Subject: Chassis for our 1/10 trail truck

Hello,

We mould plastic parts for the hobby trade and want to sell a complete radio-controlled crawler truck chassis of our own. Our pickup body, 0.65 kg, drops onto it. Owners drive it over rocks and wet, muddy trails, and show it with the body off, so it should look like a real truck underneath. We plan 6,000 a year at a works cost of about 150 euros, electronics included. We have no gear-cutting machines and no welding, and assembly is by hand at benches.

What is fixed:
- Wheelbase 336 mm. The body stands on four posts: two of 8 mm, 52 mm apart, 31 mm behind the front axle, and two of 7 mm, 48 mm apart, 21.5 mm ahead of the rear axle. It has four lamp circuits.
- Battery: 7.4 V pack, 138 x 47 x 25 mm, 0.45 kg, XT60 plug.
- Trade wheels must fit: 12 mm hex, M4 nut, 1.9 inch tyres of 120 mm diameter.

What we need:
- At most 600 mm long and 275 mm wide, and 3.4 kg without body and battery.
- At least 45 mm clear under the differentials, and 50 mm under the belly when loaded.
- Each axle twists at least 12 degrees against the frame.
- Front wheels steer at least 35 degrees each way without the tyres touching anything, even with the axles twisted.
- Two speeds: no more than 2 m/s flat out in low, at least 2.8 m/s in high.
- In low it can pull its full weight up a near-vertical ledge. A jammed wheel must not break the gears.
- Speeds, lamps and a lock for each differential are worked from the transmitter.

Please send us a design we can tool up for.

Regards,
Product manager

## Design

**What the trail asks**

1. **Loads.** At the mass limit the loaded truck weighs 3.4 + 0.65 + 0.45 = 4.5 kg, or 44 N. Up a ledge the wheels need 44 N x 0.06 m = 2.65 N m together. For a landing I take three times the weight on one wheel, about 130 N. In a jam, one wheel takes everything that the drive can give.

**Getting the differentials off the rocks**

2. **Portal axles.** The differential housing reaches 20.2 mm below its axle line. On a straight axle with 120 mm tyres that leaves 60 - 20.2 = 39.8 mm, which misses 45. A pair of gears at each wheel, 11 and 22 teeth of module 0.8, lifts the axle by 13.2 mm and leaves 53 mm. Its 2:1 ratio also halves the torque in the shafts behind it.

3. **One motor on the frame.** A motor on each axle would save the driveshafts, but adds a second 215 g motor and its controller, against both mass and cost. One brushed 550 motor drives a two-speed gearbox with two outputs. Telescopic shafts with a universal joint at each end follow the axles.

**Ratios and the clutch that guards them**

4. **Two speeds.** Low is 60/18 x 26/13 x 28/21 x 3 x 2 = 53:1; high swaps 26/13 for 20/19 and gives 28:1. At 14,500 rpm that is 1.7 and 3.2 m/s. A dog ring couples one of two free gears, so the teeth stay in mesh.

5. **Slipper clutch.** The motor's 0.3 N m stall torque would put 16 N m on a jammed wheel. Cork pads pressed with 52 N let the spur gear slip at 0.3 N m on the input shaft: 0.3 x 16 = 4.8 N m at the wheels, 1.8 times what the ledge needs. If one wheel takes it all, the portal teeth carry 4.8 N m / 8.8 mm = 545 N, or about 545 / (6 x 0.8 x 0.3) = 380 MPa at the root. Hence hardened steel, pressed to a high density. The clutch nut stands in front of the motor plate, so it is set without opening the case.

6. **Locks.** A spring pushes a dog collar into each differential, and a small servo pulls it out by 3 mm through a sheathed rope. Servos on the axles would need no ropes but would sit in the mud. The spring needs about 5 N at full pull, or 5.2 x e^(0.1 x 4.5) = 8 N with friction in the sheath's bends; the servo saver gives way at 10 N.

**A frame that looks like a truck's**

7. **Steel rails.** Two 1.5 mm channels, 14 mm high, stand 78 mm apart over their webs. With 130 N in the middle of the 326 mm between the shock towers, one rail sees 130 x 326 / 4 = 10,600 N mm over about 95 mm³, or 110 MPa; DC01 may yield from 140. A moulded tub would need one very large mould, flex more and not look right. The rails drop 33 mm between the axles, which lowers battery and floors. Crossmembers plug into the webs with pegs and are screwed, so nothing is welded.

8. **Outline.** The bumper assemblies end 100 mm ahead of the front axle and 108 mm behind the rear one. A 203 mm track leaves 40 mm between rail and tyre for the shocks.

9. **Show pieces.** A hollow scale engine covers the motor and steering servo. Fenders are polypropylene, which bends if a tyre brushes it.

**Twist and steering**

10. **Links.** Four triangulated links hold the rear axle sideways by themselves. The front has three and a track bar, which slopes much like the steering's drag link, so that the two swing alike and the wheels steer little over bumps.

11. **Shocks.** A 25 mm stroke at 104 mm spacing gives atan(25/104) = 13.5 degrees. In a landing on one wheel its shock takes more than the wheel does: 130 x (101.5 + 52) / 104 = 190 N. The main springs have 0.42 N/mm, so the 10.8 N of body and battery sink the truck by 10.8 / (4 x 0.42) = 6.4 mm, half of the bump travel.

12. **Steering servo.** The wheel's middle lies 28.5 mm outside the kingpin. The truck's whole weight pushing there asks for 44 x 0.0285 = 1.25 N m. A 2.9 N m servo with a 24 mm horn on a 27 mm arm gives 3.3. It sits between the rails, out of the water.

**Electrics**

13. One 80 A controller feeds the motor and gives 7.4 V to the servos. A six-channel receiver covers throttle, steering, gear change, two locks and lamps; a small board switches the four lamp circuits. Receiver and board sit in a closed box with foam round the leads. Motor leads cross over the low part of the rail to the motor. Lock sheaths bend no tighter than 12 mm, and their last bends ride with the axle.

**Making it at 6,000 a year**

- Frame parts, cases, axle housings and wheels: moulded PA6-GF30. This is your own trade, and machined aluminium would be heavier and dearer. Walls get draft; the floor pans, the tray and several cases have rounded inside corners.
- Spur gears: pressed and sintered, because you cut no gears. Bevel gears, yokes and dog parts: metal injection moulded, then case-hardened where they wear.
- Shafts: turned 42CrMo4 with milled flats; half shafts, portal shafts and stub axles are hardened and ground.
- Rails, motor plate and wheel rings: stamped. Links: bright stainless bar with M4 studs.
- Shock bodies and reservoirs: turned aluminium. Forks and pistons: acetal.
- One portal cover serves four corners, and one drive stub serves four places, which saves tools.
- Bought: motor, four servos, controller, receiver, 35 ball bearings, seals, pins and screws.

**Assembly and service**

1. Build the gearbox on the bell housing: shafts, gears and shift case behind it, clutch and motor in front, then the transfer case. Add the upper driveshaft halves and screw it to the skid.
2. Lay gearbox, battery tray, servo mount and bumper mounts against the right rail; close with the left one. Add towers and floors.
3. Build each differential with its lock collar, fork and spring, lay it in the housing, cap it, add half shafts and portals, then the cover.
4. Offer up the axles while the driveshafts slide together; bolt links, shocks and steering rods.
5. Fit fenders, electrics, engine, braces and bumpers, and the wheels last. Sixteen screws clamp each tyre, so it can be changed without glue.

**Check against the brief**

- Wheelbase, body posts, battery: met. The tray is about 140 x 49 mm inside.
- Trade wheels: hex and nut match; the fit is to be tested, because the rear portal cases need a free round of more than 43.2 mm inside the wheel.
- Length and width: met, about 544 of 600 and 248 of 275 mm.
- Mass: met by estimate, 3.03 of 3.4 kg.
- Under the differentials: met, 53 mm. The portal cases beside the wheels hang lower, at 48 mm.
- Belly: met, about 57 mm loaded for 50, under the skid's screw heads.
- Twist: met, 13.5 degrees for 12.
- Steering: the angle is met, 42 degrees. Free tyres aren't shown yet: by estimate, at full twist with hard steering the lugs reach 3 mm past the line of a plain fender, so the ends of the front fenders flare by about 5 mm beside the tyre. That leaves a running gap of 5 - 3 = 2 mm before tyre squash, link play and moulding tolerance, so the tyre's sweep must be worked out, and the flare widened if they use it up. Behind the tyre the flare stands over the floor pan, and in front it passes above the bumper.
- Speeds: high is met by calculation at 14,500 rpm, 3.2 m/s for 2.8; under load to be tested. Low isn't sure: a full pack's 8.4 V gives 1.71 x 8.4 / 7.4 = 1.94 m/s for 2, so the motor's tolerance must be agreed or the throttle capped.
- Ledge: met for short pulls. The motor needs 2.65 / 53 = 0.05 N m before gear losses, which is already its continuous rating; how long it can pull before it overheats is to be tested.
- Jammed wheel: to be tested. The portal teeth see 380 MPa, and a sintered grade that bears this at a notched root must still be chosen. With the lock on, the differential's small bevel gears can carry the whole jam too. These and the M2.5 kingpin screws need proof.
- Remote speeds and locks: met with clean ropes, muddy ones to be tested; for the lamps, the board's circuit is still to be designed. A dog may have to wait for its pocket to come round.
- Wet and mud: to be tested. Gear cases rely on grease and lips, without shaft seals. The controller, its fan and the three small servos stand in the open and aren't specified as waterproof; such types must be chosen, or covers added.
- Cost: not costed; quotes must be held against the 150 euros before moulds are ordered. Moulded housings, sintered gears, shared parts and a single motor serve it.
- Still open: a hard landing pulls on the two M2.5 screws at each end of the front axle, which is to be tested; some moulds keep shut-offs parallel to the pull, which will wear and need a lean or replaceable inserts before tooling, and the battery lead has no fuse. A chafed or crushed lead could start a fire, so a fuse must be added at the plug, and the manual must tell owners to check the leads and to unplug the pack after every run.

design.py (build123d, millimetres) builds the pieces and their assembly, and ends with product, the parts list, where each made piece names the folder of its shop programs. Its other words: bodies: what moves as one, the first standing still; joins: how the copies of a body hold; joints: a tree, each at 0 in the pose drawn; stops: copies that meet at the end of a range; loops: pins that close a linkage; couples: gears, screws, belts and cables; rolls: how it runs on the floor; springs: their two ends; cables: drawn only; order: each copy with the way it comes from, and how far; show: about six seconds of the product at work; along: threaded on before the wire is fixed; carries: the load of its use; yearly: how many are made in a year; spec: the ratings, loads, sizes and flows of such a product; drives: what moves each axis; tools: tool points with their payload. Part 1 of 5:

FILE: design.py
"""1/10 scale RC crawler truck chassis: portal axles, two speeds, two differential locks.

x runs to the rear, y to the right, z up. Frame and gearbox pieces are laid out in the chassis frame; the other pieces have their own origin.
"""

import math
from contextlib import contextmanager

from build123d import *


# ---- Main sizes
WHEELBASE, WIDTH, TYRE_D, TYRE_W = 336, 248, 120, 45
WHEEL_Y, WHEEL_Z = (WIDTH - TYRE_W) / 2, TYRE_D / 2
FRONT, REAR = -1, 1
LEFT, RIGHT = -1, 1
DRAFT, FINE_DRAFT = 1, 0.6
PILOT = {1.6: 1.35, 2: 1.7, 2.5: 2.1, 3: 2.55}  # holes for thread-forming screws
CLEAR = {1.6: 1.9, 2: 2.4, 2.5: 2.9, 3: 3.4}
HEAD_ROOM = {2: 4, 3: 6.4}  # kept free of fillets round a button head
LEAD_IN = 0.3
WALL_R, RIB_R = 1, 0.5  # a moulding's inside corners, between walls and at the roots of ribs and bosses
PEG_D, PEG_HOLE, PEG_L, PEG_BOSS = 2, 2.1, 1.6, 4.2  # moulded pegs that locate one half of a gear case on the other

# ---- Frame
RAIL_Y, RAIL_T, RAIL_H, RAIL_FLANGE, RAIL_BEND = 39, 1.5, 14, 5.5, 1.5
RAIL_BREAK = 0.3  # the flanges' cut edges are brushed off so far
RAIL_END_Z, RAIL_HIGH_Z, RAIL_LOW_Z = 114, 127, 94
RAIL_PATH = [(-239, RAIL_END_Z), (-212, RAIL_END_Z, 15), (-198, RAIL_HIGH_Z, 15), (-137, RAIL_HIGH_Z, 16), (-103, RAIL_LOW_Z, 18),
             (70, RAIL_LOW_Z, 20), (110, RAIL_HIGH_Z, 18), (204, RAIL_HIGH_Z, 15), (220, RAIL_END_Z, 15), (248, RAIL_END_Z)]
WEB_Y = RAIL_Y - RAIL_T
LUG, CHEEK_IN, CHEEK_OUT = 7, 30.5, 33.1  # crossmember lugs that reach into the channel
LUG_PEG, LUG_HOLE, LUG_PEG_L = 4.4, 4.6, 1.2  # each lug plugs into the rail's web, round its screw
MOUNT_X, MOUNT_PITCH = {FRONT: -222, REAR: 231}, 11
TONGUE_Y, TONGUE_AT, TONGUE_W, TONGUE_T = 20.5, 10, 18, 4
TOWER_X, TOWER_BOLT, TOWER_T, TOWER_SEAT, TOWER_TOP_Z, TOWER_HOLES = {FRONT: -166, REAR: 160}, 19, 3, 2.4, 163, (0, 8, 16)
SKID_LUG_X, SKID_Z, SKID_T = (-56, 2), 67.5, 2.5
TRAY_X, TRAY_Y, TRAY_Z, TRAY_LOW, TRAY_HIGH, TRAY_LEG_X = (-33, 112), 27, 108, 121, 128, (-28, 18)  # 140 x 49 inside, for a standard 2S pack of 138 x 47 x 25
STRAP_X, STRAP_W, STRAP_T, STRAP_TOP = (-12, 76), 20, 1.2, 136
TRUSS_X, TRUSS_Z, TRUSS_LUG_X, TRUSS_BOSS = (116, 200), (128.5, 132.5), 121, (119, 15)
FLOOR_X, FLOOR_Y, FLOOR_Z, WALL = (-89.5, 56), 99, 91, 2
FLOOR_RIBS = (-82, -63.5, -49.5, -34, -20, -2.5, 23, 38)  # they carry a knock on the slider to the rail
SLIDER_X, SLIDER_Y, SLIDER_Z, SLIDER_GUSSET_X = (-94, 89), 112, 81, 10
SLIDER_TABS, SLIDER_TREAD = (-62, 25), 3
SLIDER_SCREWS = [(x, y) for x in SLIDER_TABS for y in (78.5, 88)]

# ---- Fenders and bumpers
FENDER_Y, FENDER_STEP_Z = 100, 133
FENDER_ARCH = {FRONT: [(-237, 106), (-205, 154, 22), (-114, 154, 31), (-90, 91)],
               REAR: [(56.5, 91), (100, 129, 5), (108, 131, 5), (129, 159, 20), (223, 159, 20), (243, 99)]}
FENDER_SKIRT = {FRONT: [(-90, 83), (-116, 83), (-153, 120), (-199, 120), (-214, 108)],
                REAR: [(227, 99), (204, 120), (112, 120), (67, 83), (56.5, 83)]}
FENDER_CORNERS, FENDER_BELOW = {FRONT: ((75, 140), (88.5, 128)), REAR: ((87.5, 128), (93, 140))}, 80  # each foot's outer corner is cut from this y, below the fender, up to this z
SHUT_LEAN, LIP_Z = 4, 88  # free edges along the mould's pull lean to it, so that the halves shut at an angle; one is a lip behind the floor pan
FENDER_PANEL_X, FENDER_SLOT = {FRONT: (-189, -148), REAR: (140, 199)}, {FRONT: (-165, 80), REAR: (176, 79)}
FENDER_FLARE, FLARE_Y, FLARE_FOOT = [(-244, 106), (-212, 153.2, 22), (-108.5, 153.2, 31), (-84.5, 91)], (62.5, 74), [(66, 94), (FENDER_Y + 1, 91.6)]  # the front fenders' wider arch beside the tyre, the y where it begins and is full, and (y, z) of its lower edge over the floor pan
FENDER_HEM = {FRONT: [(57, 109), (67, 119), (FENDER_Y + 1, 123)], REAR: [(74, 102.5), (FENDER_Y + 1, 112)]}  # (y, z) of the lower edge behind each bumper, which rises clear of the tyre
RAMP_PANELS = [(0.35, [(58, FENDER_Y + 1), (59, 59, 2), (71.5, 56, 2), (73.5, 46, 2), (96.5, 46.5, 2), (97.5, FENDER_Y + 1)]),
               (0.7, [(62, FENDER_Y + 1), (63, 66, 2), (76, 66.5, 2), (79, 52, 2), (94, 52.5, 2), (95, FENDER_Y + 1)])]  # height and outline of the rear fenders' two stepped panels
FENDER_BOLT_X = {FRONT: (-206.5, -127, -111), REAR: (82, 212)}
CLINCH_HOLE, CLINCH_D, CLINCH_H = 4.2, 6.3, 1.5  # M3 self-clinching nuts in the rails
BUMPER_ROWS = {FRONT: [(46, 260, 242, 118, 103), (49, 260, 242, 119.5, 102), (81, 247, 238.5, 119.5, 106), (96, 234, 230.5, 120.5, 115.5)],
               REAR: [(46, 276, 254, 117, 102), (49, 276, 254, 118, 101), (83, 270, 250, 119, 102), (97, 258, 247, 118, 108)]}  # y, face, back, top, underside
BUMPER_WALL, BUMPER_MID_Z, BUMPER_PAD = 2.4, 110.5, (27, 33, 53, 55)  # where the pad above each shackle rises and falls
SHACKLE_Y, SHACKLE_OUT, SHACKLE_DROP, BRACKET_T = 40, 5, 17, 1.6
BRACKET_SCREWS = [(u, v) for u in (-3, 3) for v in (-4.7, 4.7)]
FAIRLEAD_L, FAIRLEAD_H, FAIRLEAD_T, FAIRLEAD_PITCH, FAIRLEAD_CREST = 42, 11, 1.5, 31, 2.5

# ---- Replica engine and receiver box
ENGINE_X, ENGINE_Y, ENGINE_Z, ENGINE_DECK, ENGINE_WALL = (-201, -114), 26.5, 132, 157, 1.7
ENGINE_EARS = [(x, side * 30.4) for x in (-196.5, -129) for side in (LEFT, RIGHT)]
PULLEYS = [(19, 146, 12), (4, 141, 9), (-5, 151, 8), (-19, 144, 10), (18.5, 129, 12), (-1, 128, 14)]  # y, z, diameter
TOP_X, TOP_Y, TOP_H, TOP_SCREW_X = (-190, -144.5), 31, 7, (-169, -153)
INTAKE_X, INTAKE_Z, INTAKE_PEGS = -196.5, 163.2, (6, -10)
BOX_X, BOX_Y, BOX_TOP, BOX_WALL, BOX_BASE_T = (-41, 5), (-91, -54), 119, 1.6, 2
BOX_SCREWS, AERIAL = [(-44.5, -84), (8.5, -84)], (-32, -71)
LEAD_WAYS, LEAD_SEAL = [((BOX_X[0], -73), (-1, 0)), ((BOX_X[1], -70), (1, 0)), ((-11, BOX_Y[1]), (0, 1))], (4.4, 18, 10)  # notches in the lid, each shut by a foam block

# ---- Wheels: 1.9 inch bead seat, 12 mm hex
BEAD_R, BEAD_Z, BEAD_T, RING_D, RING_BORE, RING_T, RING_SCREWS, RING_PCD = 24, 14.5, 3, 54, 37.5, 1.5, 16, 44
RIM_Z, BEAD_SQUEEZE = BEAD_Z + BEAD_T, 0.3
TYRE_LUGS, TYRE_RIB_R = 32, 34
HEX_AF, HEX_T, HEX_SEAT_Z, WHEEL_FACE_Z = 12, 5, 4.8, 8

MOTOR_PINION, SPUR = (0.6, 18, 0), (0.6, 60, 0)
LOW_PINION, LOW_GEAR, HIGH_PINION, HIGH_GEAR = (0.8, 13, 0.3), (0.8, 26, -0.3), (0.8, 19, 0), (0.8, 20, 0)
TRANSFER_PINION, OUTPUT_GEAR = (0.8, 21, 0), (0.8, 28, 0)
BACKLASH, PRESSURE_ANGLE = 0.1, 20
INPUT_AT, MOTOR_ANGLE, LAY_ANGLE, REAR_OUT_ANGLE, FRONT_OUT_ANGLE, FORK_ANGLE, FORK_OFFSET = (4, 106), 100, -25, 230, 186, 50, 11.3
MOTOR_D, MOTOR_L, MOTOR_PILOT, MOTOR_PITCH, MOTOR_SHAFT = 36, 57, 13, 25, 3.175  # 550 can motor
MOTOR_X, PLATE_T, BELL_FLOOR_X, CASE_X, CASE_FLOOR_X, CASE_WALL = -112, 3, -93, -90.4, -70, 1.8
SPUR_X, SPUR_W, PAD_T, SLIPPER_T, SLIPPER_D, PAD_BORE, SLIPPER_SPRING_L = -103.5, 4, 1, 2, 24, 10, 8
GEAR_W, HIGH_X, LOW_X, DOG_W, DOG_D, DOG_GROOVE, HUB_D, HUB_AF, SHIFT = 5, -90.2, -75.1, 5.6, 17, 13.6, 8, 6, 4
DOG_FACE, DOG_H, DOG_SWING = 3.2, 2, 25  # a dog can drop into its pocket anywhere within the swing, each way
TRANSFER_X, TRANSFER_W, OUTPUT_FLAT = -48, 6, 2.4
BELL_SCREWS, CASE_SCREWS = [(-17.8, 110), (23.5, 117.5), (10, 84.4)], [(-7.4, 104), (18.8, 114.4), (7.4, 90.6)]
TRANSFER_SCREWS, TIE_SCREWS = [(-5.5, 94.5), (13, 71.6), (-26, 93.4)], [(19, 111.5), (24.5, 88.5), (6.2, 99.5)]  # the second run on into the shift case's columns
PLATE_PEGS, PLATE_PEG_D, CASE_PEGS, TRANSFER_PEGS = [(-17.4, 123), (28.4, 109.3)], 2.5, [(10.7, 87.6), (-3.3, 114.7)], [(29.3, 103.5), (-14.2, 96.5)]
GEARBOX_FEET = [(-45.6, -5.2), (-45.6, 22), (-72, 12), (-72, -2)]
SHAFT_D, FLAT, PLAY = 5, 2, 0.1
BEARINGS = {"MR105": (5, 10, 4), "MR115": (5, 11, 4), "MR84": (4, 8, 3), "623": (3, 10, 4), "6700": (10, 15, 4)}  # bore, outside, width

# ---- Axles
RING_GEAR, DIFF_PINION, SIDE_GEAR, SPIDER = (0.9, 30, -0.35), (0.9, 10, 0.35), (0.8, 14, -0.2), (0.8, 10, 0.2)
PORTAL_PINION, PORTAL_GEAR = (0.8, 11, 0.3), (0.8, 22, -0.3)
DIFF_Y = {FRONT: -14, REAR: -10}
TUB_R, TUB_WALL, TUB_ENDS, TUBE_D, NOSE_D, NOSE_BEARINGS = 14.6, 2, (15, -27.5), 13, 15.4, (15, 22)  # along the axle from the pinion, ring gear side first
ROOT_D, ROOT_L = {LEFT: 19, RIGHT: 16}, 8  # each tube swells to a root that passes whole through the tub's end wall, and the cover closes on it
CUP_R, CUP_RIM, CUP_FLOOR, RING_BACK, CUP_BEARINGS, CUP_SCREW_R = 9.6, 5.2, -5.9, 7.6, (9.5, -12), 8
SIDE_HUB_D, SIDE_HUB_END, SIDE_HUB_BORE, LOCK_DOG, LOCK_SWING = 7.4, 10.8, 7.55, 2.9, 18  # each side gear runs on its hub, in the cup or the ring gear
COLLAR_AT, COLLAR_D, COLLAR_GROOVE, COLLAR_W, LOCK, LOCK_STEM = -14.4, 11, 8, 5, 3, (1.65, 10.5)
GROOVE_W, FORK_T, STEM_D, CAP_SCREW = 2.2, 1.8, 3, 10.6
COVER_SCREWS = [(u, w) for u in (11, -24) for w in (-17.6, 17.6)]
KINGPIN_Y, STEER, ARM_R, ARM_Z, CARRIER_Z, BUSH_D = 73, 42, 27, (11.8, 15.8), (5.8, 11.6), 4
YOKE_D, YOKE_L, YOKE_THROAT, CROSS, CROSS_T, PIN_D, SET_SCREW_AT = 10, 12.2, 6, 5, 4.6, 2, 8.4
PIN_SEAT, PIN_BUSH = PIN_D - 0.03, PIN_D + PLAY  # reamed: knurled pins are pressed into the first, and run in the second
PORTAL_BACK, PORTAL_FLOOR, PORTAL_FACE, PORTAL_W, HEX_AT = 10.8, 16.4, 22.7, 6, 28.3  # outward from the kingpin
PORTAL_SCREWS = [(u * side, v) for u, v in ((7.5, 3.6), (8.6, -21.8)) for side in (-1, 1)]
PORTAL_PEGS, PORTAL_BOSS, PINION_FLAT, GEAR_SEAT, GEAR_FLAT = [(-10.2, -6), (10.2, -6)], 14.6, 1.5, 6.5, 2.6
SOCKET_WALL, SOCKET_DEPTH, SOCKET_PLAY, WHEEL_ROOM = 2.6, 3, 0.05, 43.2  # a portal's socket fits over the axle's flange, and takes the drive's reaction; the rear one lies within the wheel
FLANGE_Y, FLANGE_SCREW, FLANGE_T, CARRIER_T = {FRONT: KINGPIN_Y - YOKE_L - 1, REAR: KINGPIN_Y + PORTAL_BACK}, {FRONT: 9, REAR: 11}, 7.4, 3.2
SLEEVE_D, SLEEVE_L, SPLINE_D, SPLINE_KEY, SPLINE_L, SPLINE_PLAY = 10.5, {FRONT: 39, REAR: 130}, 7.6, 3.6, 19, 0.3  # a straight spline of four keys

# ---- Links and steering
BALL_D, BALL_W, BALL_NECK, BALL_FLANGE, BALL_BORE, EYE_D, EYE_W = 5.8, 7.5, 3.9, 5.4, 3.1, 8.8, 3.4
EAR_T, UPPER_EAR_T, LINK_D, END_L, END_THREAD = 3, 2.7, 5, 18, 9.5
LOWER_PIVOT_X, LOWER_PIVOT_Y, LOWER_PIVOT_Z = {FRONT: -68, REAR: 15}, 29, 72.5
UPPER_PIVOT_X, SPACER_L = {FRONT: -68, REAR: 30}, 5
UPPER_PIVOT_Y = WEB_Y - SPACER_L - BALL_W / 2
LOWER_BALL, UPPER_BALL = (21, 38, -1), (6, 25)  # on the axle: toward the middle, across, up
UPPER_BALL_Y = {FRONT: [-25], REAR: [-(BALL_W + EAR_T) / 2, (BALL_W + EAR_T) / 2]}
PANHARD_FRAME, PANHARD_AXLE = (-179.5, 28.5, 104), (-11.5, -39, 17)
SERVO, SERVO_AT, SERVO_SEAT_Z, HORN_R, HORN_Z = (40, 20, 38), (-186, 10), 124, 24, (109, 112)  # standard servo, holes 48 x 10, 25-tooth spline
SERVO_HOLES = [(SERVO_AT[0] + u, v) for u in (-5, 5) for v in (-24, 24)]

# ---- Shocks, measured down from the top eye
SHOCK_Y, SHOCK_FOOT_Z, SHOCK_D, SHOCK_BORE, ROD_D, FINE_PITCH = 52, 12.5, 12, 9, 3, 0.75
CAP_ROOF, CAP_END, BODY_FLOOR, BODY_END, SEAL_CAP_END = 8.5, 17, 41, 46, 47.5
PRELOAD_AT, PRELOAD_T, DIVIDER_AT, DIVIDER_T, SPRING_D, SPRING_WIRE = 18.5, 3, 36, 1.2, 16.6, 1
SHOCK_END_L, RETAINER_T, PISTON_T, ROD_L, RESERVOIR_X, RESERVOIR_AT, RESERVOIR_D, RESERVOIR_L = 12, 2.5, 2.5, 36.5, 17, 18, 9, 23
BARREL_D, DIVIDER_LIP, BUMP_CORD = 10.8, 1.5, 2.5  # the divider slides on the barrel, up to its shoulder; a rubber ring on the rod ends the stroke

# ---- Electrics
MICRO, MICRO_X, MICRO_PITCH, MICRO_LUG_Y, MICRO_Z, MICRO_HORN_R = (23, 12, 24), {FRONT: -62, REAR: 25}, 28, 56, FLOOR_Z + 6.2, 12
WIRE_D, SHEATH_D, WIRE_WAY, SOCKET_D, SOCKET_L, STOP_T = 0.6, 2.2, 0.9, 2.3, 2.4, 1.4  # shift and lock wires: 7 x 7 stranded rope in a PTFE-lined sheath, which ends in a socket, against a stop
WIRE_BEND, FERRULE, STEM_EYE = 12, (1.6, 2.5), 1.8  # the sheath's least radius; each end of a rope passes an eye and is stopped by a crimped ferrule
WIRE_Y, WIRE_Z, WIRE_POSTS = 44.7, MICRO_Z + MICRO_HORN_R, {LEFT: ((-76, FRONT), (47, REAR)), RIGHT: ((-48, REAR),)}  # the socket's floor, and the way that it opens
ESC, ESC_AT, FAN, TAPE_T = (44, 32, 20), (-18, 66), 25, 1
PLUG_AT, PLUG_PITCH = (34, 66), 7.2
RECEIVER, RECEIVER_AT, CHANNELS = (22, 20, 10), (-11.5, -78), 6  # its sockets face forward
SERVO_PLUG, SERVO_PLUG_OUT, CHANNEL_PITCH = (14, 2.6, 8), 6, 3  # standard three-pin servo plugs, keyed by two chamfers
BOARD, BOARD_AT, BOARD_T, BOARD_Z, BOARD_SOCKET_X, LAMP_SOCKET_X = (40, 28), (-18, -70.5), 1.2, 107, 11, -9
BOARD_POSTS = [(BOARD_AT[0] + way * 16, BOARD_AT[1] + 10.5) for way in (-1, 1)]

# ======== Sketches and features ========
AXES = {"X": Vector(1, 0, 0), "Y": Vector(0, 1, 0), "Z": Vector(0, 0, 1)}
PLANES = {"X": Plane.YZ, "Y": Plane.XZ, "Z": Plane.XY}  # sketches read (y, z), (x, z) and (x, y)


def polar(radius, degrees, at=(0, 0)):
    return at[0] + radius * math.cos(math.radians(degrees)), at[1] + radius * math.sin(math.radians(degrees))


def poly(*points):
    """A closed outline; a third number rounds that corner."""
    corners, spots = [], [Vector(*p[:2]) for p in points]
    for k, (p, here) in enumerate(zip(points, spots)):
        back, ahead = (spots[k - 1] - here).normalized(), (spots[(k + 1) % len(spots)] - here).normalized()
        if len(p) < 3 or not p[2]:
            corners.append([here])
            continue
        half = math.radians(back.get_angle(ahead)) / 2
        run, inward = p[2] / math.tan(half), (back + ahead).normalized()
        corners.append([here + back * run, here + inward * (p[2] / math.sin(half) - p[2]), here + ahead * run])
    edges = []
    for corner, following in zip(corners, corners[1:] + corners[:1]):
        if len(corner) == 3:
            edges.append(Edge.make_three_point_arc(*corner))
        if (following[0] - corner[-1]).length > 1e-6:
            edges.append(Edge.make_line(corner[-1], following[0]))
    face = Face(Wire(edges))
    return face if face.normal_at().Z > 0 else -face


def rect(u0, u1, v0, v1, r=0):
    return poly((u0, v0, r), (u1, v0, r), (u1, v1, r), (u0, v1, r))


def disc(d, at=(0, 0)):
    return Face(Wire.make_circle(d / 2, Plane((*at, 0))))


def hexagon(af, turn=0, r=0):
    return poly(*[(*polar(af / math.sqrt(3), turn + 60 * k), r) for k in range(6)])


def flatted(d, flat, sides=1):
    """A round with a flat at that distance from the axis on its +u side, or with one on each side."""
    return disc(d) & rect(-flat if sides == 2 else -d, flat, -d, d)


def band(*circles):
    """The outline of a taut band round circles (u, v, diameter), which are listed anticlockwise."""
    ways = []
    for a, b in zip(circles, circles[1:] + circles[:1]):
        ways.append(math.degrees(math.atan2(b[1] - a[1], b[0] - a[0]) - math.acos((a[2] - b[2]) / 2 / math.dist(a[:2], b[:2]))))
    edges = []
    for k, (a, b) in enumerate(zip(circles, circles[1:] + circles[:1])):
        sweep = (ways[k] - ways[k - 1]) % 360
        edges.append(Edge.make_three_point_arc(*[polar(a[2] / 2, ways[k - 1] + sweep * t, a) for t in (0, 0.5, 1)]))
        edges.append(Edge.make_line(polar(a[2] / 2, ways[k], a), polar(b[2] / 2, ways[k], b)))
    return Face(Wire(edges))


def beside(path, gap):
    """The open path moved to its right-hand side by gap, with its corner radii following."""
    spots, moved = [Vector(*p[:2]) for p in path], []
    ways = [(b - a).normalized() for a, b in zip(spots, spots[1:])]
    for k, p in enumerate(path):
        before, after = ways[max(k - 1, 0)], ways[min(k, len(ways) - 1)]
        spot = spots[k] + (before + after).cross(AXES["Z"]) * (gap / (1 + before.dot(after)))
        moved.append((spot.X, spot.Y, max(p[2] + gap * math.copysign(1, before.cross(after).Z), 0.5) if len(p) > 2 else 0))
    return moved


def strip(path, width):
    return poly(*beside(path, width / 2), *beside(path, -width / 2)[::-1])


def both(points):
    """An outline that is symmetric about its u axis, from the half on the +v side."""
    return poly(*points, *[(p[0], -p[1], *p[2:]) for p in points[::-1] if p[1]])


def merged(first, *others):
    return first.fuse(*others).clean()


def lay(axis, sketch, at):
    return sketch.moved(Location(AXES[axis] * at) * PLANES[axis].location)


def prism(axis, sketch, start, end, draft=0):
    """The sketch extruded along an axis from start to end, narrowing by the draft as it goes."""
    way, solids = AXES[axis] * math.copysign(1, end - start), []
    for face in lay(axis, sketch, start).faces():
        solid = Solid.extrude(face, AXES[axis] * (end - start))
        if draft:
            sides = [f for f in solid.faces() if abs(f.normal_at().dot(way)) < 1e-6]
            solid = solid.draft(sides, Plane(AXES[axis] * start, z_dir=way), draft)
        solids.append(solid)
    return solids[0] if len(solids) == 1 else Compound(solids)


def lofted(axis, *sections):
    """A ruled solid through (place, sketch) sections."""
    return Solid.make_loft([lay(axis, sketch, at).faces()[0].outer_wire() for at, sketch in sections], True)


def turned(axis, profile, at=(0, 0), angle=360):
    """A solid of revolution from (radius, place along the axis) points, about the line through at."""
    centre = PLANES[axis].from_local_coords((*at, 0))
    across = PLANES[axis].x_dir
    return Solid.revolve(poly(*profile).moved(Plane(centre, x_dir=across, z_dir=across.cross(AXES[axis])).location), angle, Axis(centre, AXES[axis]))


def steps(start, *lengths, bore=0, chamfer=0.3):
    """The profile of a stepped shaft from (diameter, end) pairs, with both ends chamfered."""
    points, z = [], start
    for d, end in lengths:
        points += [(d / 2, z), (d / 2, end)]
        z = end
    c, way = chamfer, math.copysign(chamfer, z - start)
    if chamfer:
        points = [(points[0][0] - c, start), (points[0][0], start + way), *points[1:-1], (points[-1][0], z - way), (points[-1][0] - c, z)]
    return [(bore / 2, start), *points, (bore / 2, z)]


def each(sketches):
    return sketches if isinstance(sketches, list) else [sketches]


def pad(axis, sketches, start, end, draft=0):
    add([prism(axis, sketch, start, end, draft) for sketch in each(sketches)])


def pocket(axis, sketches, start, end, draft=0):
    cut([prism(axis, sketch, start, end, draft) for sketch in each(sketches)])


def cut(solids):
    add(solids, mode=Mode.SUBTRACT)


def dished(axis, sketch, start, end, draft, radius=WALL_R):
    """A pocket's room, whose floor meets its walls in that radius."""
    room = prism(axis, sketch, start, end, draft)
    return room.fillet(radius, room.faces().sort_by(Axis((0, 0, 0), AXES[axis] * (end - start)))[-1].edges())


def blend(piece, radius, where=lambda middle: True):
    """Rounds those sharp inside corners of what is built so far whose middles lie where told."""
    sides = {}
    for face in piece.faces():
        for edge in face.edges():
            if where(edge @ 0.5):
                sides.setdefault(edge, []).append((face.normal_at(edge @ 0.5), edge % 0.5))
    fillet([edge for edge, ((first, along), *others) in sides.items() if others and first.cross(others[0][0]).dot(along) < -0.4], radius)


def level(value, place):
    return abs(value - place) < 0.01


def bosses(axis, d, places, start, end, draft=DRAFT):
    pad(axis, [disc(d, at) for at in each(places)], start, end, draft)


def holes(axis, d, places, start, end, draft=0):
    pocket(axis, [disc(d, at) for at in each(places)], start, end, draft)


def pegs(axis, places, face, way, d=PEG_D):
    add([turned(axis, [(0, face), (d / 2, face), (d / 2, face + way * (PEG_L - LEAD_IN)), (d / 2 - LEAD_IN, face + way * PEG_L), (0, face + way * PEG_L)], at) for at in places])


def peg_holes(axis, places, face, way):
    holes(axis, PEG_HOLE, places, face, face + way * (PEG_L + 0.2))


def lead_in(axis, d, at, mouth, way, size=LEAD_IN):
    """The chamfer at the mouth of a bore, which runs that way."""
    cut(turned(axis, [(0, mouth - way * 0.01), (d / 2 + size, mouth - way * 0.01), (d / 2 - 0.1, mouth + way * (size + 0.09)), (0, mouth + way * (size + 0.09))], at))


def with_mirror(solid, plane=Plane.XZ):
    return [solid, solid.mirror(plane)]


def ring_of(shape, count, start=0):
    return [shape.rotate(Axis.Z, start + 360 * k / count) for k in range(count)]


def other_hand(part, plane=Plane.XZ):
    with BuildPart() as piece:
        add(part)
        mirror(about=plane, mode=Mode.REPLACE)
    return piece.part


# ======== Frame ========
def on_rail(x):
    """The point of the rail's centre line at x."""
    a, b = next((a, b) for a, b in zip(RAIL_PATH, RAIL_PATH[1:]) if b[0] >= x)
    return x, a[1] + (b[1] - a[1]) * (x - a[0]) / (b[0] - a[0])


def tower_bolts(end):
    return [(TOWER_X[end] + way * TOWER_BOLT, RAIL_HIGH_Z) for way in (-1, 1)]


def mount_bolts(end):
    return [(MOUNT_X[end] + end * k * MOUNT_PITCH, RAIL_END_Z) for k in (0, 1)]


FLOOR_SCREWS = [(x, RAIL_LOW_Z) for x in (*SKID_LUG_X, *TRAY_LEG_X)]
FENDER_SCREWS = {FRONT: [], REAR: [(TRUSS_LUG_X, RAIL_HIGH_Z)]}
FENDER_BOLTS = {end: [on_rail(x) for x in places] for end, places in FENDER_BOLT_X.items()}
RAIL_HOLES = {LUG_HOLE: [*FENDER_SCREWS[REAR], *FLOOR_SCREWS, *[p for end in (FRONT, REAR) for p in (*tower_bolts(end), *mount_bolts(end))]],
              BALL_BORE: [(x, RAIL_LOW_Z) for x in UPPER_PIVOT_X.values()], CLINCH_HOLE: FENDER_BOLTS[FRONT] + FENDER_BOLTS[REAR]}
SKID_LUGS, TRAY_LUGS = ([(x, RAIL_LOW_Z) for x in places] for places in (SKID_LUG_X, TRAY_LEG_X))
TRUSS_LUGS, MOUNT_LUGS = [(TRUSS_LUG_X, RAIL_HIGH_Z), *tower_bolts(REAR)], [(0, 0), (MOUNT_PITCH, 0)]


def rail_block(inset, depth, overrun=0):
    """The room that the rail's channel takes, less inset all round, with the corners of its web rounded."""
    path = [(RAIL_PATH[0][0] - overrun, RAIL_END_Z), *RAIL_PATH[1:-1], (RAIL_PATH[-1][0] + overrun, RAIL_END_Z)]
    block = prism("Y", strip(path, RAIL_H - 2 * inset), RAIL_Y - inset, RAIL_Y - depth)
    web = block.faces().sort_by(Axis.Y)[-1]
    return block.fillet(RAIL_BEND + RAIL_T - inset, web.edges().sort_by(Axis.X)[1:-1])


def make_right_rail():
    with BuildPart() as rail:
        add(rail_block(0, RAIL_FLANGE))
        cut(rail_block(RAIL_T, RAIL_FLANGE + 1, 1))
        chamfer([edge for edge in rail.edges().group_by(Axis.Y)[0] if edge.bounding_box().size.X > 0.01], RAIL_BREAK)
        for d, places in RAIL_HOLES.items():
            holes("Y", d, places, RAIL_Y + 1, WEB_Y - 0.1)
    return rail.part


def make_left_rail():
    return other_hand(make_right_rail())


def rail_lugs(places):
    """Lugs on both sides of a crossmember, each with a peg for the rail's hole and the pilot hole for its screw."""
    add([s for x, z in places for s in with_mirror(prism("Z", rect(x - LUG / 2, x + LUG / 2, CHEEK_IN + 1, WEB_Y, 0.4), z - LUG / 2, z + LUG / 2, FINE_DRAFT))])
    for side in (LEFT, RIGHT):
        bosses("Y", LUG_PEG, places, side * (WEB_Y - 0.2), side * (WEB_Y + LUG_PEG_L), 3)
        holes("Y", PILOT[3], places, side * RAIL_Y, side * (CHEEK_IN - 0.5))


def cheeks(x0, x1, z0, z1):
    add(with_mirror(prism("Z", rect(x0, x1, CHEEK_IN, CHEEK_OUT), z0, z1, FINE_DRAFT)))


def tongue(root):
    """A bumper's tongue, in the mount's frame; it tapers from the bumper's face at x = root."""
    return prism("X", rect(TONGUE_Y - TONGUE_W / 2, TONGUE_Y + TONGUE_W / 2, -LUG / 2 - TONGUE_T + 0.5, -LUG / 2 + 0.5, 0.8), root, TONGUE_AT - 5, FINE_DRAFT)


def bumper_reach(end):
    return BUMPER_ROWS[end][0][1] - abs(MOUNT_X[end])


def make_bumper_mount():
    """Origin midway between its inner lugs; +x points to the bumper."""
    low, bridge, span = -LUG / 2, 12, CHEEK_IN + 1
    seats = [(TONGUE_AT, side * TONGUE_Y) for side in (LEFT, RIGHT)]
    with BuildPart() as mount:
        pad("Z", rect(4.5, 16, -span, span), low, low + 2.6, DRAFT)
        pad("Z", rect(TONGUE_AT - 1.5, TONGUE_AT + 1.5, -span + 0.5, span - 0.5), low + 2, low + 7, DRAFT)
        pad("Z", rect(-11.7, 0.5, -span, span), bridge - 2.2, bridge)
        pad("Z", rect(-1.7, 0.5, -span, span), bridge - 2.2, 4, DRAFT)
        cheeks(-12, 16, low, bridge)
        pocket("Y", poly((1, bridge), (1, 20), (17, 20), (17, 4)), -RAIL_Y, RAIL_Y)
        add(with_mirror(prism("Z", rect(-11.7, 0.5, CHEEK_IN - 0.25, span), bridge - 2.2, low, FINE_DRAFT)))
        blend(mount, WALL_R, lambda p: abs(p.Y) < 1 or -10 < p.X < -1 and abs(p.Y) < CHEEK_IN)
        rail_lugs(MOUNT_LUGS)
        bosses("Z", 6.5, seats, low, low + 7.5)
        holes("Z", PILOT[3], seats, low - 1, low + 8)
        cut(with_mirror(tongue(bumper_reach(REAR))))
    return mount.part


def make_servo_mount():
    """Carries the steering servo, the track bar and the replica engine."""
    low, x = SERVO_SEAT_Z - 2.5, SERVO_AT[0]
    with BuildPart() as mount:
        pad("Z", rect(x - 13.5, x + 14, -CHEEK_IN - 1, CHEEK_IN + 1), low, SERVO_SEAT_Z)
        cheeks(x - 13.5, ENGINE_EARS[-1][0] + 1, low, ENGINE_Z)
        bosses("Z", 5, ENGINE_EARS, low, ENGINE_Z)
        bosses("Z", 6.4, SERVO_HOLES, low, low - 5)
        pocket("Z", rect(x - SERVO[1] / 2 - 0.4, x + SERVO[1] / 2 + 0.4, -SERVO[0] / 2 - 0.4, SERVO[0] / 2 + 0.4, 0.5), SERVO_SEAT_Z + 1, low - 6, -FINE_DRAFT)
        bx, by, bz = PANHARD_FRAME
        pad("Z", rect(bx + BALL_W / 2 - 0.2, bx + BALL_W / 2 + EAR_T + 0.2, by - 7, CHEEK_OUT), low, bz - 4.5, FINE_DRAFT)
        holes("X", CLEAR[3], (by, bz), bx, bx + 9)
        rail_lugs(tower_bolts(FRONT))
        holes("Z", PILOT[3], SERVO_HOLES, SERVO_SEAT_Z + 1, low - 6)
        holes("Z", PILOT[2], ENGINE_EARS, ENGINE_Z, ENGINE_Z - 6.8)
    return mount.part


def make_truss():
    (x0, x1), (low, top), bays, bar = TRUSS_X, TRUSS_Z, 2, 2.4
    posts = [x0 + 3 + (x1 - x0 - 6) * k / bays for k in range(bays + 1)]
    seats = [(TRUSS_BOSS[0], side * TRUSS_BOSS[1]) for side in (LEFT, RIGHT)]
    with BuildPart() as truss:
        cheeks(x0, x1, RAIL_HIGH_Z - LUG / 2, top)
        pad("Z", [rect(x - bar / 2, x + bar / 2, -CHEEK_IN - 1, CHEEK_IN + 1) for x in posts], low, top, DRAFT)
        for way in (-1, 1):
            pad("Z", [strip([(a + 4, -way * (CHEEK_IN + 0.8)), (b - 4, way * (CHEEK_IN + 0.8))], bar) for a, b in zip(posts, posts[1:])], low, top, DRAFT)
        bosses("Z", 6.4, seats, low, top)
        bosses("Z", 6.4, seats, low, TRAY_HIGH - 2.5)
        holes("Z", PILOT[3], seats, top + 1, TRAY_HIGH - 3)
        rail_lugs(TRUSS_LUGS)
    return truss.part


def make_skid():
    """Carries the gearbox, the four lower links and the inner end of the front upper link's bolt."""
    low, (xf, xr), top = SKID_Z - SKID_T, (LOWER_PIVOT_X[FRONT], LOWER_PIVOT_X[REAR]), LOWER_PIVOT_Z + 4
    inner, outer = LOWER_PIVOT_Y - BALL_W / 2 + 0.05, LOWER_PIVOT_Y + BALL_W / 2 - 0.05
    clevis = poly((4.5, inner), (-5.7, inner), (-5.7, outer), (4.5, outer), (4.5, outer + EAR_T + 0.1), (-7.6, outer + EAR_T + 0.1), (-7.6, inner - EAR_T - 0.1), (4.5, inner - EAR_T - 0.1))
    clevises = [face for sketch in (clevis.translate((xr, 0)), clevis.mirror(Plane.YZ).translate((xf, 0))) for face in with_mirror(sketch)]
    with BuildPart() as skid:
        pad("Z", merged(both([(xf - 9, 0), (xf - 9, 15, 2), (xf - 4.5, inner - 1), (xf + 7, inner - 1), (xf + 7, CHEEK_OUT), (xr - 7, CHEEK_OUT), (xr - 7, inner - 1), (xr + 4.5, inner - 1), (xr + 4.5, 0)]), *clevises), SKID_Z, low)
        pad("Z", clevises, SKID_Z, top, FINE_DRAFT)
        ear = poly((xf - 6, SKID_Z), (xf + 9, SKID_Z), (xf + 9, top - 2), (xf + 3.5, RAIL_LOW_Z + 4.5, 3), (xf - 4.1, RAIL_LOW_Z + 4.5, 3), (xf - 6, top))
        add(prism("Z", rect(xf - 4.5, xf + 7.6, -inner, UPPER_EAR_T - inner), SKID_Z, RAIL_LOW_Z + 5, FINE_DRAFT) & prism("Y", ear, -RAIL_Y, 0))
        holes("Y", BALL_BORE, (xf, RAIL_LOW_Z), -inner - 1, UPPER_EAR_T - inner + 1)
        cheeks(xf + 7, xr - 7, SKID_Z, SKID_Z + 5)
        pad("Z", [rect(x - 1, x + 1, -CHEEK_IN - 1, CHEEK_IN + 1) for x in (-28, -10)], SKID_Z, SKID_Z + 3, DRAFT)
        for x in SKID_LUG_X:
            cheeks(x - 3.9, x + 3.9, SKID_Z, RAIL_LOW_Z + LUG / 2)
        rail_lugs(SKID_LUGS)
        for side in (LEFT, RIGHT):
            holes("Y", CLEAR[3], [(x, LOWER_PIVOT_Z) for x in (xf, xr)], side * RAIL_Y, side * (inner - EAR_T - 1))
        holes("Z", CLEAR[3], GEARBOX_FEET, low - 1, SKID_Z + 1)
    return skid.part


def make_tower():
    """Origin under the shock's top eye, on the rail's face, which is at y = 0; +x points to the middle of the chassis."""
    low, top, boss = RAIL_HIGH_Z, TOWER_TOP_Z, SHOCK_Y - BALL_W / 2 - RAIL_Y
    rim = [(-TOWER_BOLT - 4.5, low - 4.5, 4), (-TOWER_BOLT - 4.5, low + 4, 6), (-5, top + 5, 4), (TOWER_HOLES[-1] + 5.5, top + 5, 4), (TOWER_BOLT + 4.5, low - 4.5, 4),
           (13, low - 4.5, 2), (8, low + 5, 3), (-8, low + 5, 3), (-13, low - 4.5, 2)]
    with BuildPart() as tower:
        pad("Y", poly(*rim), 0, TOWER_T)
        pad("Y", strip([(-TOWER_BOLT - 0.6, low + 7), (-4.4, top + 3.4, 2.5), (TOWER_HOLES[-1] + 4.2, top + 3.4, 2.5), (TOWER_BOLT + 2.6, low + 7)], 1.8), TOWER_T, TOWER_T + 2, DRAFT)
        pocket("Y", [poly((-13, low + 8, 1), (-1, low + 8, 1), (-4, top - 13, 1)), poly((2.5, low + 10, 1), (15, top - 9, 1), (-0.5, top - 9, 1)), poly((5, low + 8, 1), (18, low + 8, 1), (17, top - 12, 1))], 0, TOWER_T - 1.4, DRAFT)
        bosses("Y", 6.6, [(s, top) for s in TOWER_HOLES], TOWER_T, boss)
        holes("Y", PILOT[3] + 0.05, [(s, top) for s in TOWER_HOLES[:-1]], boss, 0, FINE_DRAFT)
        holes("Y", CLEAR[3] + 0.1, [(TOWER_HOLES[-1], top), (-TOWER_BOLT, low), (TOWER_BOLT, low)], boss, 0, FINE_DRAFT)
        holes("Y", 6.1, [(-TOWER_BOLT, low), (TOWER_BOLT, low)], TOWER_T, TOWER_SEAT)
    return tower.part


def make_other_tower():
    return other_hand(make_tower(), Plane.YZ)


def make_front_brace():
    x, low, top, socket = TOWER_X[FRONT] + TOWER_HOLES[-1], TOWER_TOP_Z - 4, TOWER_TOP_Z + 4, (-137, 26)
    sockets = [(socket[0], side * socket[1]) for side in (LEFT, RIGHT)]
    with BuildPart() as brace:
        pad("Z", rect(socket[0] - 2, socket[0] + 2, -socket[1], socket[1]), low, top, DRAFT)
        add(with_mirror(prism("Z", poly((x - 3.6, 32), (x + 3.6, 32), (x + 3.6, 34), (socket[0] - 3, socket[1] + 3), (socket[0], socket[1] + 5), (x + 4.5, RAIL_Y), (x - 3.6, RAIL_Y)), low, top, FINE_DRAFT)))
        bosses("Z", 13.5, sockets, low, top + 2.5)
        holes("Z", 8.4, sockets, top + 3, low - 1, DRAFT)
        for side in (LEFT, RIGHT):
            holes("Y", PILOT[3], (x, TOWER_TOP_Z), side * RAIL_Y, side * 31)
    return brace.part


def make_rear_brace():
    x, low, top, socket = TOWER_X[REAR] - TOWER_HOLES[-1], 150, TOWER_TOP_Z + 4, (146.5, 24)
    sockets = [(socket[0], side * socket[1]) for side in (LEFT, RIGHT)]
    with BuildPart() as brace:
        for end in (low, top):
            pad("Z", rect(socket[0] - 6.2, socket[0] + 6.2, -33, 33, 2), TOWER_TOP_Z - 3.5, end, DRAFT)
        cut(dished("Z", rect(socket[0] - 4.2, socket[0] + 4.2, -30.4, 30.4, 1.6), low, top - WALL, 1.5))
        pad("Z", rect(socket[0] - 5, socket[0] + 5, -0.7, 0.7), top - 1, low + 6, FINE_DRAFT)
        add(with_mirror(prism("Z", rect(x - 3.5, x + 3.5, 32, RAIL_Y, 1), TOWER_TOP_Z - 3.5, top, FINE_DRAFT)))
        holes("Z", 7.4, sockets, top + 1, top - 3, DRAFT)
        for side in (LEFT, RIGHT):
            holes("Y", PILOT[3], (x, TOWER_TOP_Z), side * RAIL_Y, side * 31.5)
    return brace.part


def make_battery_tray():
    (x0, x1), y, z, reach = TRAY_X, TRAY_Y, TRAY_Z, STRAP_W / 2 + 2
    (a, b), ramp = STRAP_X, 10
    with BuildPart() as tray:
        pad("Z", rect(x0, x1, -y, y, 3), z, TRAY_HIGH, DRAFT)
        cut(dished("Z", rect(x0 + WALL, x1 - WALL, -y + WALL, y - WALL, 1.5), TRAY_HIGH, z + WALL, DRAFT))
        pocket("Y", [poly((a + reach, TRAY_HIGH), (a + reach + ramp, TRAY_LOW), (b - reach - ramp, TRAY_LOW), (b - reach, TRAY_HIGH)),
                     poly((x0 - 1, TRAY_HIGH), (x0 - 1, TRAY_LOW), (a - reach, TRAY_HIGH))], -y - 1, y + 1)
        pocket("X", poly((-18, TRAY_HIGH), (-12, TRAY_LOW - 4), (12, TRAY_LOW - 4), (18, TRAY_HIGH)), x0 - 1, x0 + 4)
        pocket("Z", [rect(x, x + 16, v - 7, v + 7, 3) for x in (8, 39) for v in (-11, 11)], z - 1, z + WALL + 1, -DRAFT)
        pad("Z", [rect(s + way * reach - 0.8, s + way * reach + 0.8, -y + 4, y - 4) for s in STRAP_X for way in (-1, 1)], z, z - 1.2, DRAFT)
        blend(tray, RIB_R, lambda p: level(p.Z, z))
        for x in TRAY_LEG_X:
            add(with_mirror(prism("Z", rect(x - 4, x + 4, y - 1, CHEEK_OUT), z, z + 2.5)))
            cheeks(x - 4, x + 4, z, RAIL_LOW_Z - LUG / 2)
        blend(tray, WALL_R, lambda p: level(p.Z, z) or level(p.Z, z + 2.5))
        rail_lugs(TRAY_LUGS)
        tabs = [(TRUSS_BOSS[0], side * TRUSS_BOSS[1]) for side in (LEFT, RIGHT)]
        pad("Z", [poly((x1 - 1, v - 5), (u + 4, v - 4, 3), (u + 4, v + 4, 3), (x1 - 1, v + 5)) for u, v in tabs], TRAY_HIGH - 5, TRAY_HIGH - 2.5)
        holes("Z", CLEAR[3], tabs, TRAY_HIGH - 6, TRAY_HIGH)
    return tray.part


def make_strap():
    loop = [(-TRAY_Y - 0.05, TRAY_Z - 0.05, 0.1), (-TRAY_Y - 0.05, STRAP_TOP - 4, 6), (0, STRAP_TOP - STRAP_T, 60), (TRAY_Y + 0.05, STRAP_TOP - 4, 6), (TRAY_Y + 0.05, TRAY_Z - 0.05, 0.1)]
    with BuildPart() as strap:
        pad("X", poly(*beside([loop[-1], *loop, loop[0]], -STRAP_T)[1:-1]) - poly(*loop), -STRAP_W / 2, STRAP_W / 2)
    return strap.part


# ======== Floors, fenders and bumpers ========
def make_floor(side):
    (x0, x1), z, face = FLOOR_X, FLOOR_Z, RAIL_Y + WALL + 0.1
    posts = [x + way * MICRO_PITCH / 2 for x in MICRO_X.values() for way in (-1, 1)]
    flange = prism("Z", rect(x0, x1, RAIL_Y, face), z, z + 8, FINE_DRAFT)
    with BuildPart() as floor:
        pad("Z", poly((x0, RAIL_Y), (x1, RAIL_Y), (x1, FLOOR_Y - 8), (x1 - 4, FLOOR_Y), (x0, FLOOR_Y)), z, z - WALL)
        add(flange)
        blend(floor, WALL_R)
        pad("Z", [rect(x0 + 4, x1 - 6, y - 0.7, y + 0.7) for y in (48, 60, 71)], z - WALL, z - WALL - 2.5, DRAFT)
        for x in FLOOR_RIBS:
            reach = 72.5 if min(abs(x - tab) for tab in SLIDER_TABS) < 10 else FLOOR_Y - 3
            add(prism("Z", rect(x - 0.8, x + 0.8, RAIL_Y + 0.6, reach), z - WALL, z - 10, FINE_DRAFT) & prism("X", poly((RAIL_Y - 1, z), (RAIL_Y - 1, z - 9), (52, z - 9), (FLOOR_Y, z - 5), (FLOOR_Y, z)), x - 1, x + 1))
        blend(floor, RIB_R, lambda p: level(p.Z, z - WALL))
        for x in FLOOR_RIBS:
            add(prism("Z", rect(x - 0.8, x + 0.8, RAIL_Y + 1, 50), z, z + 8, FINE_DRAFT) & prism("X", poly((RAIL_Y, z), (49, z), (RAIL_Y + WALL, z + 7), (RAIL_Y, z + 7)), x - 1, x + 1))
        blend(floor, RIB_R, lambda p: p.Z > z - 1 and min(abs(p.X - x) for x in FLOOR_RIBS) > 0.5)
        pad("Z", [rect(x - 2.2, x + 2.2, MICRO_LUG_Y - 5.5, MICRO_LUG_Y + 0.05, 0.6) for x in posts], z, MICRO_Z + 4, FINE_DRAFT)
        for x, way in WIRE_POSTS[side]:
            pad("Z", rect(*sorted((x - way * (STOP_T + 0.2), x + way * (SOCKET_L + 0.2))), WIRE_Y - 2.4, WIRE_Y + 2.4), z, WIRE_Z + 2.4, FINE_DRAFT)
            holes("X", SOCKET_D, (WIRE_Y, WIRE_Z), x, x + way * 4)
            pocket("Z", rect(x - 4, x + 4, WIRE_Y - WIRE_WAY / 2, WIRE_Y + WIRE_WAY / 2), WIRE_Z - WIRE_WAY / 2, WIRE_Z + 3)
        holes("Y", PILOT[2], [(x, MICRO_Z) for x in posts], MICRO_LUG_Y + 1, MICRO_LUG_Y - 6)
        cut([prism("Z", rect(x - HEAD_ROOM[3] / 2, x + HEAD_ROOM[3] / 2, RAIL_Y + 1, face + 2 * WALL_R), z + 2 * WALL_R, z, DRAFT) - flange for x, _ in FLOOR_SCREWS])
        holes("Y", CLEAR[3], FLOOR_SCREWS, RAIL_Y - 1, RAIL_Y + WALL + 1)
        pocket("Z", [rect(x - 3.3, x + 3.3, RAIL_Y - 1, face + 2 * WALL_R) for x in UPPER_PIVOT_X.values()], z + 8, z, DRAFT)  # the upper links' bolts bear on the steel rail
        holes("Z", CLEAR[3], SLIDER_SCREWS, z + 1, z - WALL - 1)
        if side == LEFT:
            seats = [(x, -y) for x, y in BOX_SCREWS]
            bosses("Z", 4.6, seats, z - WALL, z - 6)
            blend(floor, RIB_R, lambda p: level(p.Z, z - WALL))
            holes("Z", PILOT[2], seats, z + 1, z - 7)
            mirror(about=Plane.XZ, mode=Mode.REPLACE)
    return floor.part


def make_right_floor():
    return make_floor(RIGHT)


def make_left_floor():
    return make_floor(LEFT)


def make_right_slider():
    (x0, x1), y, low, seat, top = SLIDER_X, FLOOR_Y + 0.3, SLIDER_Z, FLOOR_Z - WALL, FLOOR_Z + 0.5
    with BuildPart() as slider:
        pad("X", poly((y + 0.2, top), (y + 2.8, top), (y + 4.5, low + 2.3, WALL_R), (SLIDER_Y, low + 2.3), (SLIDER_Y, low + 0.5), (SLIDER_Y - 0.5, low), (y + 2, low), (y, seat - 2.5), (y, seat)), x0, x1)
        for a, b, da, db in ((x0, x0 + 11, 0, 6), (x1 - 11, x1, 6, 0), (SLIDER_GUSSET_X - 6, SLIDER_GUSSET_X + 6, 3, 3)):
            add(lofted("Z", (low + 2, rect(a, b, y + 2.5, SLIDER_Y - 0.4)), (top - 2.5, rect(a + da, b - db, y + 2.5, y + 5))))
            a, b = a + 2.2 * (not da), b - 2.2 * (not db)
            cut(lofted("Z", (low, rect(a + 2.2, b - 2.2, y + 4.2, SLIDER_Y - 2)), (low + 4.5, rect(a + 2.5 + da / 3, b - 2.5 - db / 3, y + 4.5, SLIDER_Y - 6))))
        pocket("Y", [poly((x - way, top + 1), (x, top + 1), (x + way * 3, low - 1), (x - way, low - 1)) for x, way in ((x0, 1), (x1, -1))], y - 1, SLIDER_Y + 1)
        treads = [x for x in range(x0 + 14, x1 - 12, SLIDER_TREAD) if abs(x - SLIDER_GUSSET_X) > 7]
        pad("Z", [rect(x - 0.8, x + 0.8, SLIDER_Y - 2.4, SLIDER_Y - 0.3) for x in treads], low + 2.3, low + 2.8)
        pad("Z", [poly((u - 9, y + 1), (u - 5, SLIDER_SCREWS[0][1] - 5, 4), (u + 5, SLIDER_SCREWS[0][1] - 5, 4), (u + 9, y + 1)) for u in SLIDER_TABS], seat, seat - 3.5)
        bosses("Z", 6.5, SLIDER_SCREWS, seat - 2, low)
        holes("Z", PILOT[3], SLIDER_SCREWS, seat + 1, low - 1)
    return slider.part


def make_left_slider():
    return other_hand(make_right_slider())


def arch(end, inset, path=None):
    """A fender's arch, or another path, less inset, run on down past its feet."""
    path = beside(path or FENDER_ARCH[end], inset)
    feet = [Vector(*a[:2]) + (Vector(*a[:2]) - Vector(*b[:2])).normalized() * 15 for a, b in ((path[0], path[1]), (path[-1], path[-2]))]
    return poly((feet[0].X, 60), (feet[0].X, feet[0].Y), *path[1:-1], (feet[1].X, feet[1].Y), (feet[1].X, 60))


def fender_recess(end, wall):
    """The lowered band along a fender's inner edge."""
    rows = [(RAIL_Y - 2, 10), (RAIL_Y + 3 + wall / 2, 4.8), (57 + wall / 2, 4.3), (62 + wall / 2, -0.5 - wall / 4)]
    ledge = poly((RAIL_Y - 1, FENDER_STEP_Z - wall), (61.8 + wall / 2, FENDER_STEP_Z + 1 - wall), (61.8 + wall / 2, 180), (RAIL_Y - 1, 180))
    return prism("X", ledge, FENDER_ARCH[end][0][0] - 9, FENDER_ARCH[end][-1][0] + 9) - lofted("Y", *[(y, arch(end, inset + wall)) for y, inset in rows])


def fender_openings(x, y):
    """The slot and the two holes for a lamp in a fender's top."""
    return merged(rect(x - 9, x + 9, y - 2.5, y + 2.5, 0.6), disc(2.2, (x - 14, y)), disc(2.2, (x + 14, y)))

def fender_well(end, wall):
    """The room for the tyre, that far inside a fender's skin; at the floor pan it ends on the upright lip."""
    lip_x = FENDER_ARCH[end][-1 if end == FRONT else 0][0] + end * wall
    return prism("Y", arch(end, wall) & rect(*sorted((lip_x, end * WHEELBASE)), 0, TOWER_TOP_Z), FENDER_Y + 0.1, RAIL_Y + WALL, FINE_DRAFT) - fender_recess(end, wall)


def fender_flare(wall):
    """The wider part of a front fender, which clears the steered tyre on a twisted axle, or with wall the room within it."""
    over = 0.1 * bool(wall)
    rows = [(FLARE_Y[0] - over, 1, FENDER_ARCH[FRONT]), (FLARE_Y[1], 0.3, FENDER_FLARE), (FENDER_Y + over, 0, FENDER_FLARE)]
    return lofted("Y", *[(y, arch(FRONT, inset + wall, path)) for y, inset, path in rows]) & prism("Z", rect(-260, -70, 50, 110), FLOOR_Z + 0.3 * (not wall), TOWER_TOP_Z)


def fender_reliefs(end):
    """What is cut away toward a fender's outer edge: the corners of its feet, and the hem behind the bumper."""
    tx, inner, outer, (hem_y, hem_z) = TOWER_X[end], RAIL_Y + WALL, FENDER_Y + 1, FENDER_HEM[end][0]
    hem = poly((inner, hem_z - (hem_y - inner) * math.tan(math.radians(SHUT_LEAN))), *FENDER_HEM[end], (outer, FENDER_BELOW), (inner, FENDER_BELOW))
    corners = [prism("X", poly((FENDER_Y, z), (y, FENDER_BELOW), (outer, FENDER_BELOW), (outer, z)), tx + way * 30, tx + way * 120) for way, (y, z) in zip((-1, 1), FENDER_CORNERS[end])]
    return [*corners, prism("X", hem, tx, tx + end * 120)]


def fender_notches(end):
    """What is cut away toward the rail: the room under the lip, and the cut-outs for tower and shock."""
    tx, inner, outer, top = TOWER_X[end], RAIL_Y - 1, FENDER_Y + 1, max(p[1] for p in FENDER_ARCH[end])
    near, far = tx + end * (TOWER_BOLT + 5.5), tx - end * (TOWER_BOLT + 6)
    under = poly((inner, LIP_Z), (outer, LIP_Z - (outer - inner) * math.tan(math.radians(SHUT_LEAN))), (outer, 50), (inner, 50))
    return [prism("X", under, tx - 130, tx + 130),
            prism("Y", poly((near, 100), (near, RAIL_HIGH_Z + 5), (tx + end * 5.5, 170), (far, 170), (far, 100)), inner, RAIL_Y + 7, SHUT_LEAN),
            prism("Y", rect(tx - (TOWER_BOLT + 6 if end == REAR else 12), tx + 27, top - 13, 170), inner, 63, SHUT_LEAN)]


def make_fender(end):
    path, (p0, p1), (sx, sy) = FENDER_ARCH[end], FENDER_PANEL_X[end], FENDER_SLOT[end]
    top = max(p[1] for p in path)
    panels = [(0.5, [(p0, FENDER_Y + 1), (p0 + 1, 67, 2), (p1 - 1, 67, 2), (p1, FENDER_Y + 1)]), *RAMP_PANELS * (end == REAR)]
    with BuildPart() as fender:
        pad("Y", poly(*path, *FENDER_SKIRT[end]), FENDER_Y, RAIL_Y, FINE_DRAFT)
        for k, (height, panel) in enumerate(panels):
            add(prism("Y", arch(end, -height), FENDER_Y, RAIL_Y, FINE_DRAFT) & prism("Z", poly(*panel), FLOOR_Z if k else top - 3, top + 2) & prism("Y", arch(end, -1) - arch(end, WALL / 2), FENDER_Y, RAIL_Y))
        if end == FRONT:
            add(fender_flare(0))
            cut(fender_flare(WALL))
            cut(prism("X", poly(*FLARE_FOOT, (FENDER_Y + 1, FENDER_BELOW), (FLARE_FOOT[0][0], FENDER_BELOW)), TOWER_X[end] + 40, TOWER_X[end] + 120))
        for room in (fender_recess(end, 0), fender_well(end, WALL), *fender_reliefs(end), *fender_notches(end)):
            cut(room)
        pocket("Z", fender_openings(sx, sy), top + 1, top - 4)
        holes("Y", CLEAR[3], FENDER_SCREWS[end] + FENDER_BOLTS[end], RAIL_Y - 1, RAIL_Y + WALL + 0.5)
        holes("Y", 6.6, mount_bolts(end)[:1 + (end == FRONT)], RAIL_Y - 1, RAIL_Y + WALL)
    return fender.part


def make_right_front_fender():
    return make_fender(FRONT)


def make_left_front_fender():
    return other_hand(make_fender(FRONT))


def make_right_rear_fender():
    return make_fender(REAR)


def make_left_rear_fender():
    return other_hand(make_fender(REAR))


def bumper_body(end, wall):
    """A bumper's outside, or with wall the room within it, in its mount's frame."""
    rows, sections = BUMPER_ROWS[end], []
    if wall > 1:
        rows = [*rows[:-1], [a + (b - a) * 0.6 for a, b in zip(*rows[-2:])]]
    for k, (y, face, back, top, low) in enumerate(rows):
        f, b = face - abs(MOUNT_X[end]) - wall * (1, 1, 1.3, 1.5)[k], back - abs(MOUNT_X[end]) - 3 * bool(wall)
        t, u = top - RAIL_END_Z - wall, low - RAIL_END_Z + wall
        c = min(3 - wall / 2, (f - b) / 3, (t - u - 1) / 2.2)
        sections.append((y, poly((b, t), (f - c, t - 0.5), (f, t - 0.5 - c * 0.7), (f, u + 0.5 + c * (0.3, 0.5, 1.2, 1.2)[k]), (f - c * 1.5, u + 0.5), (b, u))))
    body, tip = lofted("Y", *[(-y, s) for y, s in sections[::-1]], *sections), sections[-1][0] - 0.05
    return body & prism("X", rect(-tip, tip, -30, 30), body.bounding_box().min.X - 1, bumper_reach(end) + 1, FINE_DRAFT)


def make_bumper(end):
    face, mid = bumper_reach(end), BUMPER_MID_Z - RAIL_END_Z
    top = BUMPER_ROWS[end][0][3] - RAIL_END_Z
    with BuildPart() as bumper:
        add(bumper_body(end, 0))
        if end == FRONT:
            pad("X", poly((-12, top - 3), (-8, top + 2), (8, top + 2), (12, top - 3)), face - 18, face - 0.5, 2)
            a, b, c, d = BUMPER_PAD
            backs = [(back - abs(MOUNT_X[end]), y) for y, _, back, _, _ in BUMPER_ROWS[end][1:3]]
            plan = poly((backs[0][0], 0), *backs, (face, backs[1][1]), (face, 0))
            add(with_mirror(prism("X", poly((a - 2, top - 1.5), (b, top + 2), (c, top + 2), (d + 2, top - 1.5)), face - 20, face - 3.5, 2) & prism("Z", plan, -20, 20)))
        cut(bumper_body(end, BUMPER_WALL))
        lamp = poly((54, mid - 3.5, 1), (77, mid + 0.5, 1), (77, mid + 5, 1), (54, mid + 5, 1))
        cut(with_mirror(prism("X", lamp, face + 1, face - 15, DRAFT) - bumper_body(end, 0.9)))
        add(with_mirror(tongue(bumper_reach(REAR)) & prism("X", rect(0, 40, -20, 20), 0, face - 1)))
        holes("Z", CLEAR[3], [(TONGUE_AT, side * TONGUE_Y) for side in (LEFT, RIGHT)], 0, -10)
        if end == FRONT:
            seats = [(side * SHACKLE_Y + u, mid + v) for side in (LEFT, RIGHT) for u, v in BRACKET_SCREWS]
            pad("X", [rect(side * SHACKLE_Y - 5.2, side * SHACKLE_Y + 5.2, mid - 5.5, mid + 5.5) for side in (LEFT, RIGHT)], face - 2, face - 5.2)
            middle = [(side * FAIRLEAD_PITCH / 2, mid) for side in (LEFT, RIGHT)]
            bosses("X", 3.8, middle, face - 2, face - 5.2)
            holes("X", PILOT[1.6], seats + middle, face + 1, face - 4.2)
            pocket("X", rect(-10, 10, mid - 2.2, mid + 2.2, 2), face + 1, face - 4, DRAFT)
    return bumper.part


def make_front_bumper():
    return make_bumper(FRONT)


def make_rear_bumper():
    return make_bumper(REAR)


FAIRLEAD_OUTLINE = [(u * (FAIRLEAD_L / 2 - du), v * (FAIRLEAD_H / 2 - dv), 1.5) for u, v in ((1, 1), (-1, 1), (-1, -1), (1, -1)) for du, dv in ((0, 3), (4, 0))[::u * v]]
FAIRLEAD_OUTLINE[2:2] = [(u, FAIRLEAD_H / 2 + FAIRLEAD_CREST * (abs(u) < 8), 1.5) for u in (10, 6.5, -6.5, -10)]
FAIRLEAD_SLOT = (19, 5)


def make_fairlead():
    length, width = FAIRLEAD_SLOT
    with BuildPart() as plate:
        pad("Z", poly(*FAIRLEAD_OUTLINE), 0, FAIRLEAD_T)
        pocket("Z", band((-length / 2 + width / 2, 0, width), (length / 2 - width / 2, 0, width)), 0, FAIRLEAD_T)
        holes("Z", CLEAR[1.6], [(side * FAIRLEAD_PITCH / 2, 0) for side in (LEFT, RIGHT)], 0, FAIRLEAD_T)
    return plate.part


def make_shackle_bracket():
    """Its foot lies on z = 0; the shackle's pin runs along x."""
    with BuildPart() as bracket:
        pad("Z", rect(-5.2, 5.2, -7.2, 7.2, 2), 0, BRACKET_T, 3)
        ear = prism("X", poly((-3, 1), (-2.6, SHACKLE_OUT + 2.6, 2.4), (2.6, SHACKLE_OUT + 2.6, 2.4), (3, 1)), -3, 3)
        add(ear & prism("Z", rect(-1.9, 1.9, -4, 4), 1, 9, 2))
        holes("X", 2.9, (0, SHACKLE_OUT), -3, 3)
        holes("Z", CLEAR[1.6], BRACKET_SCREWS, BRACKET_T, 0)
    return bracket.part
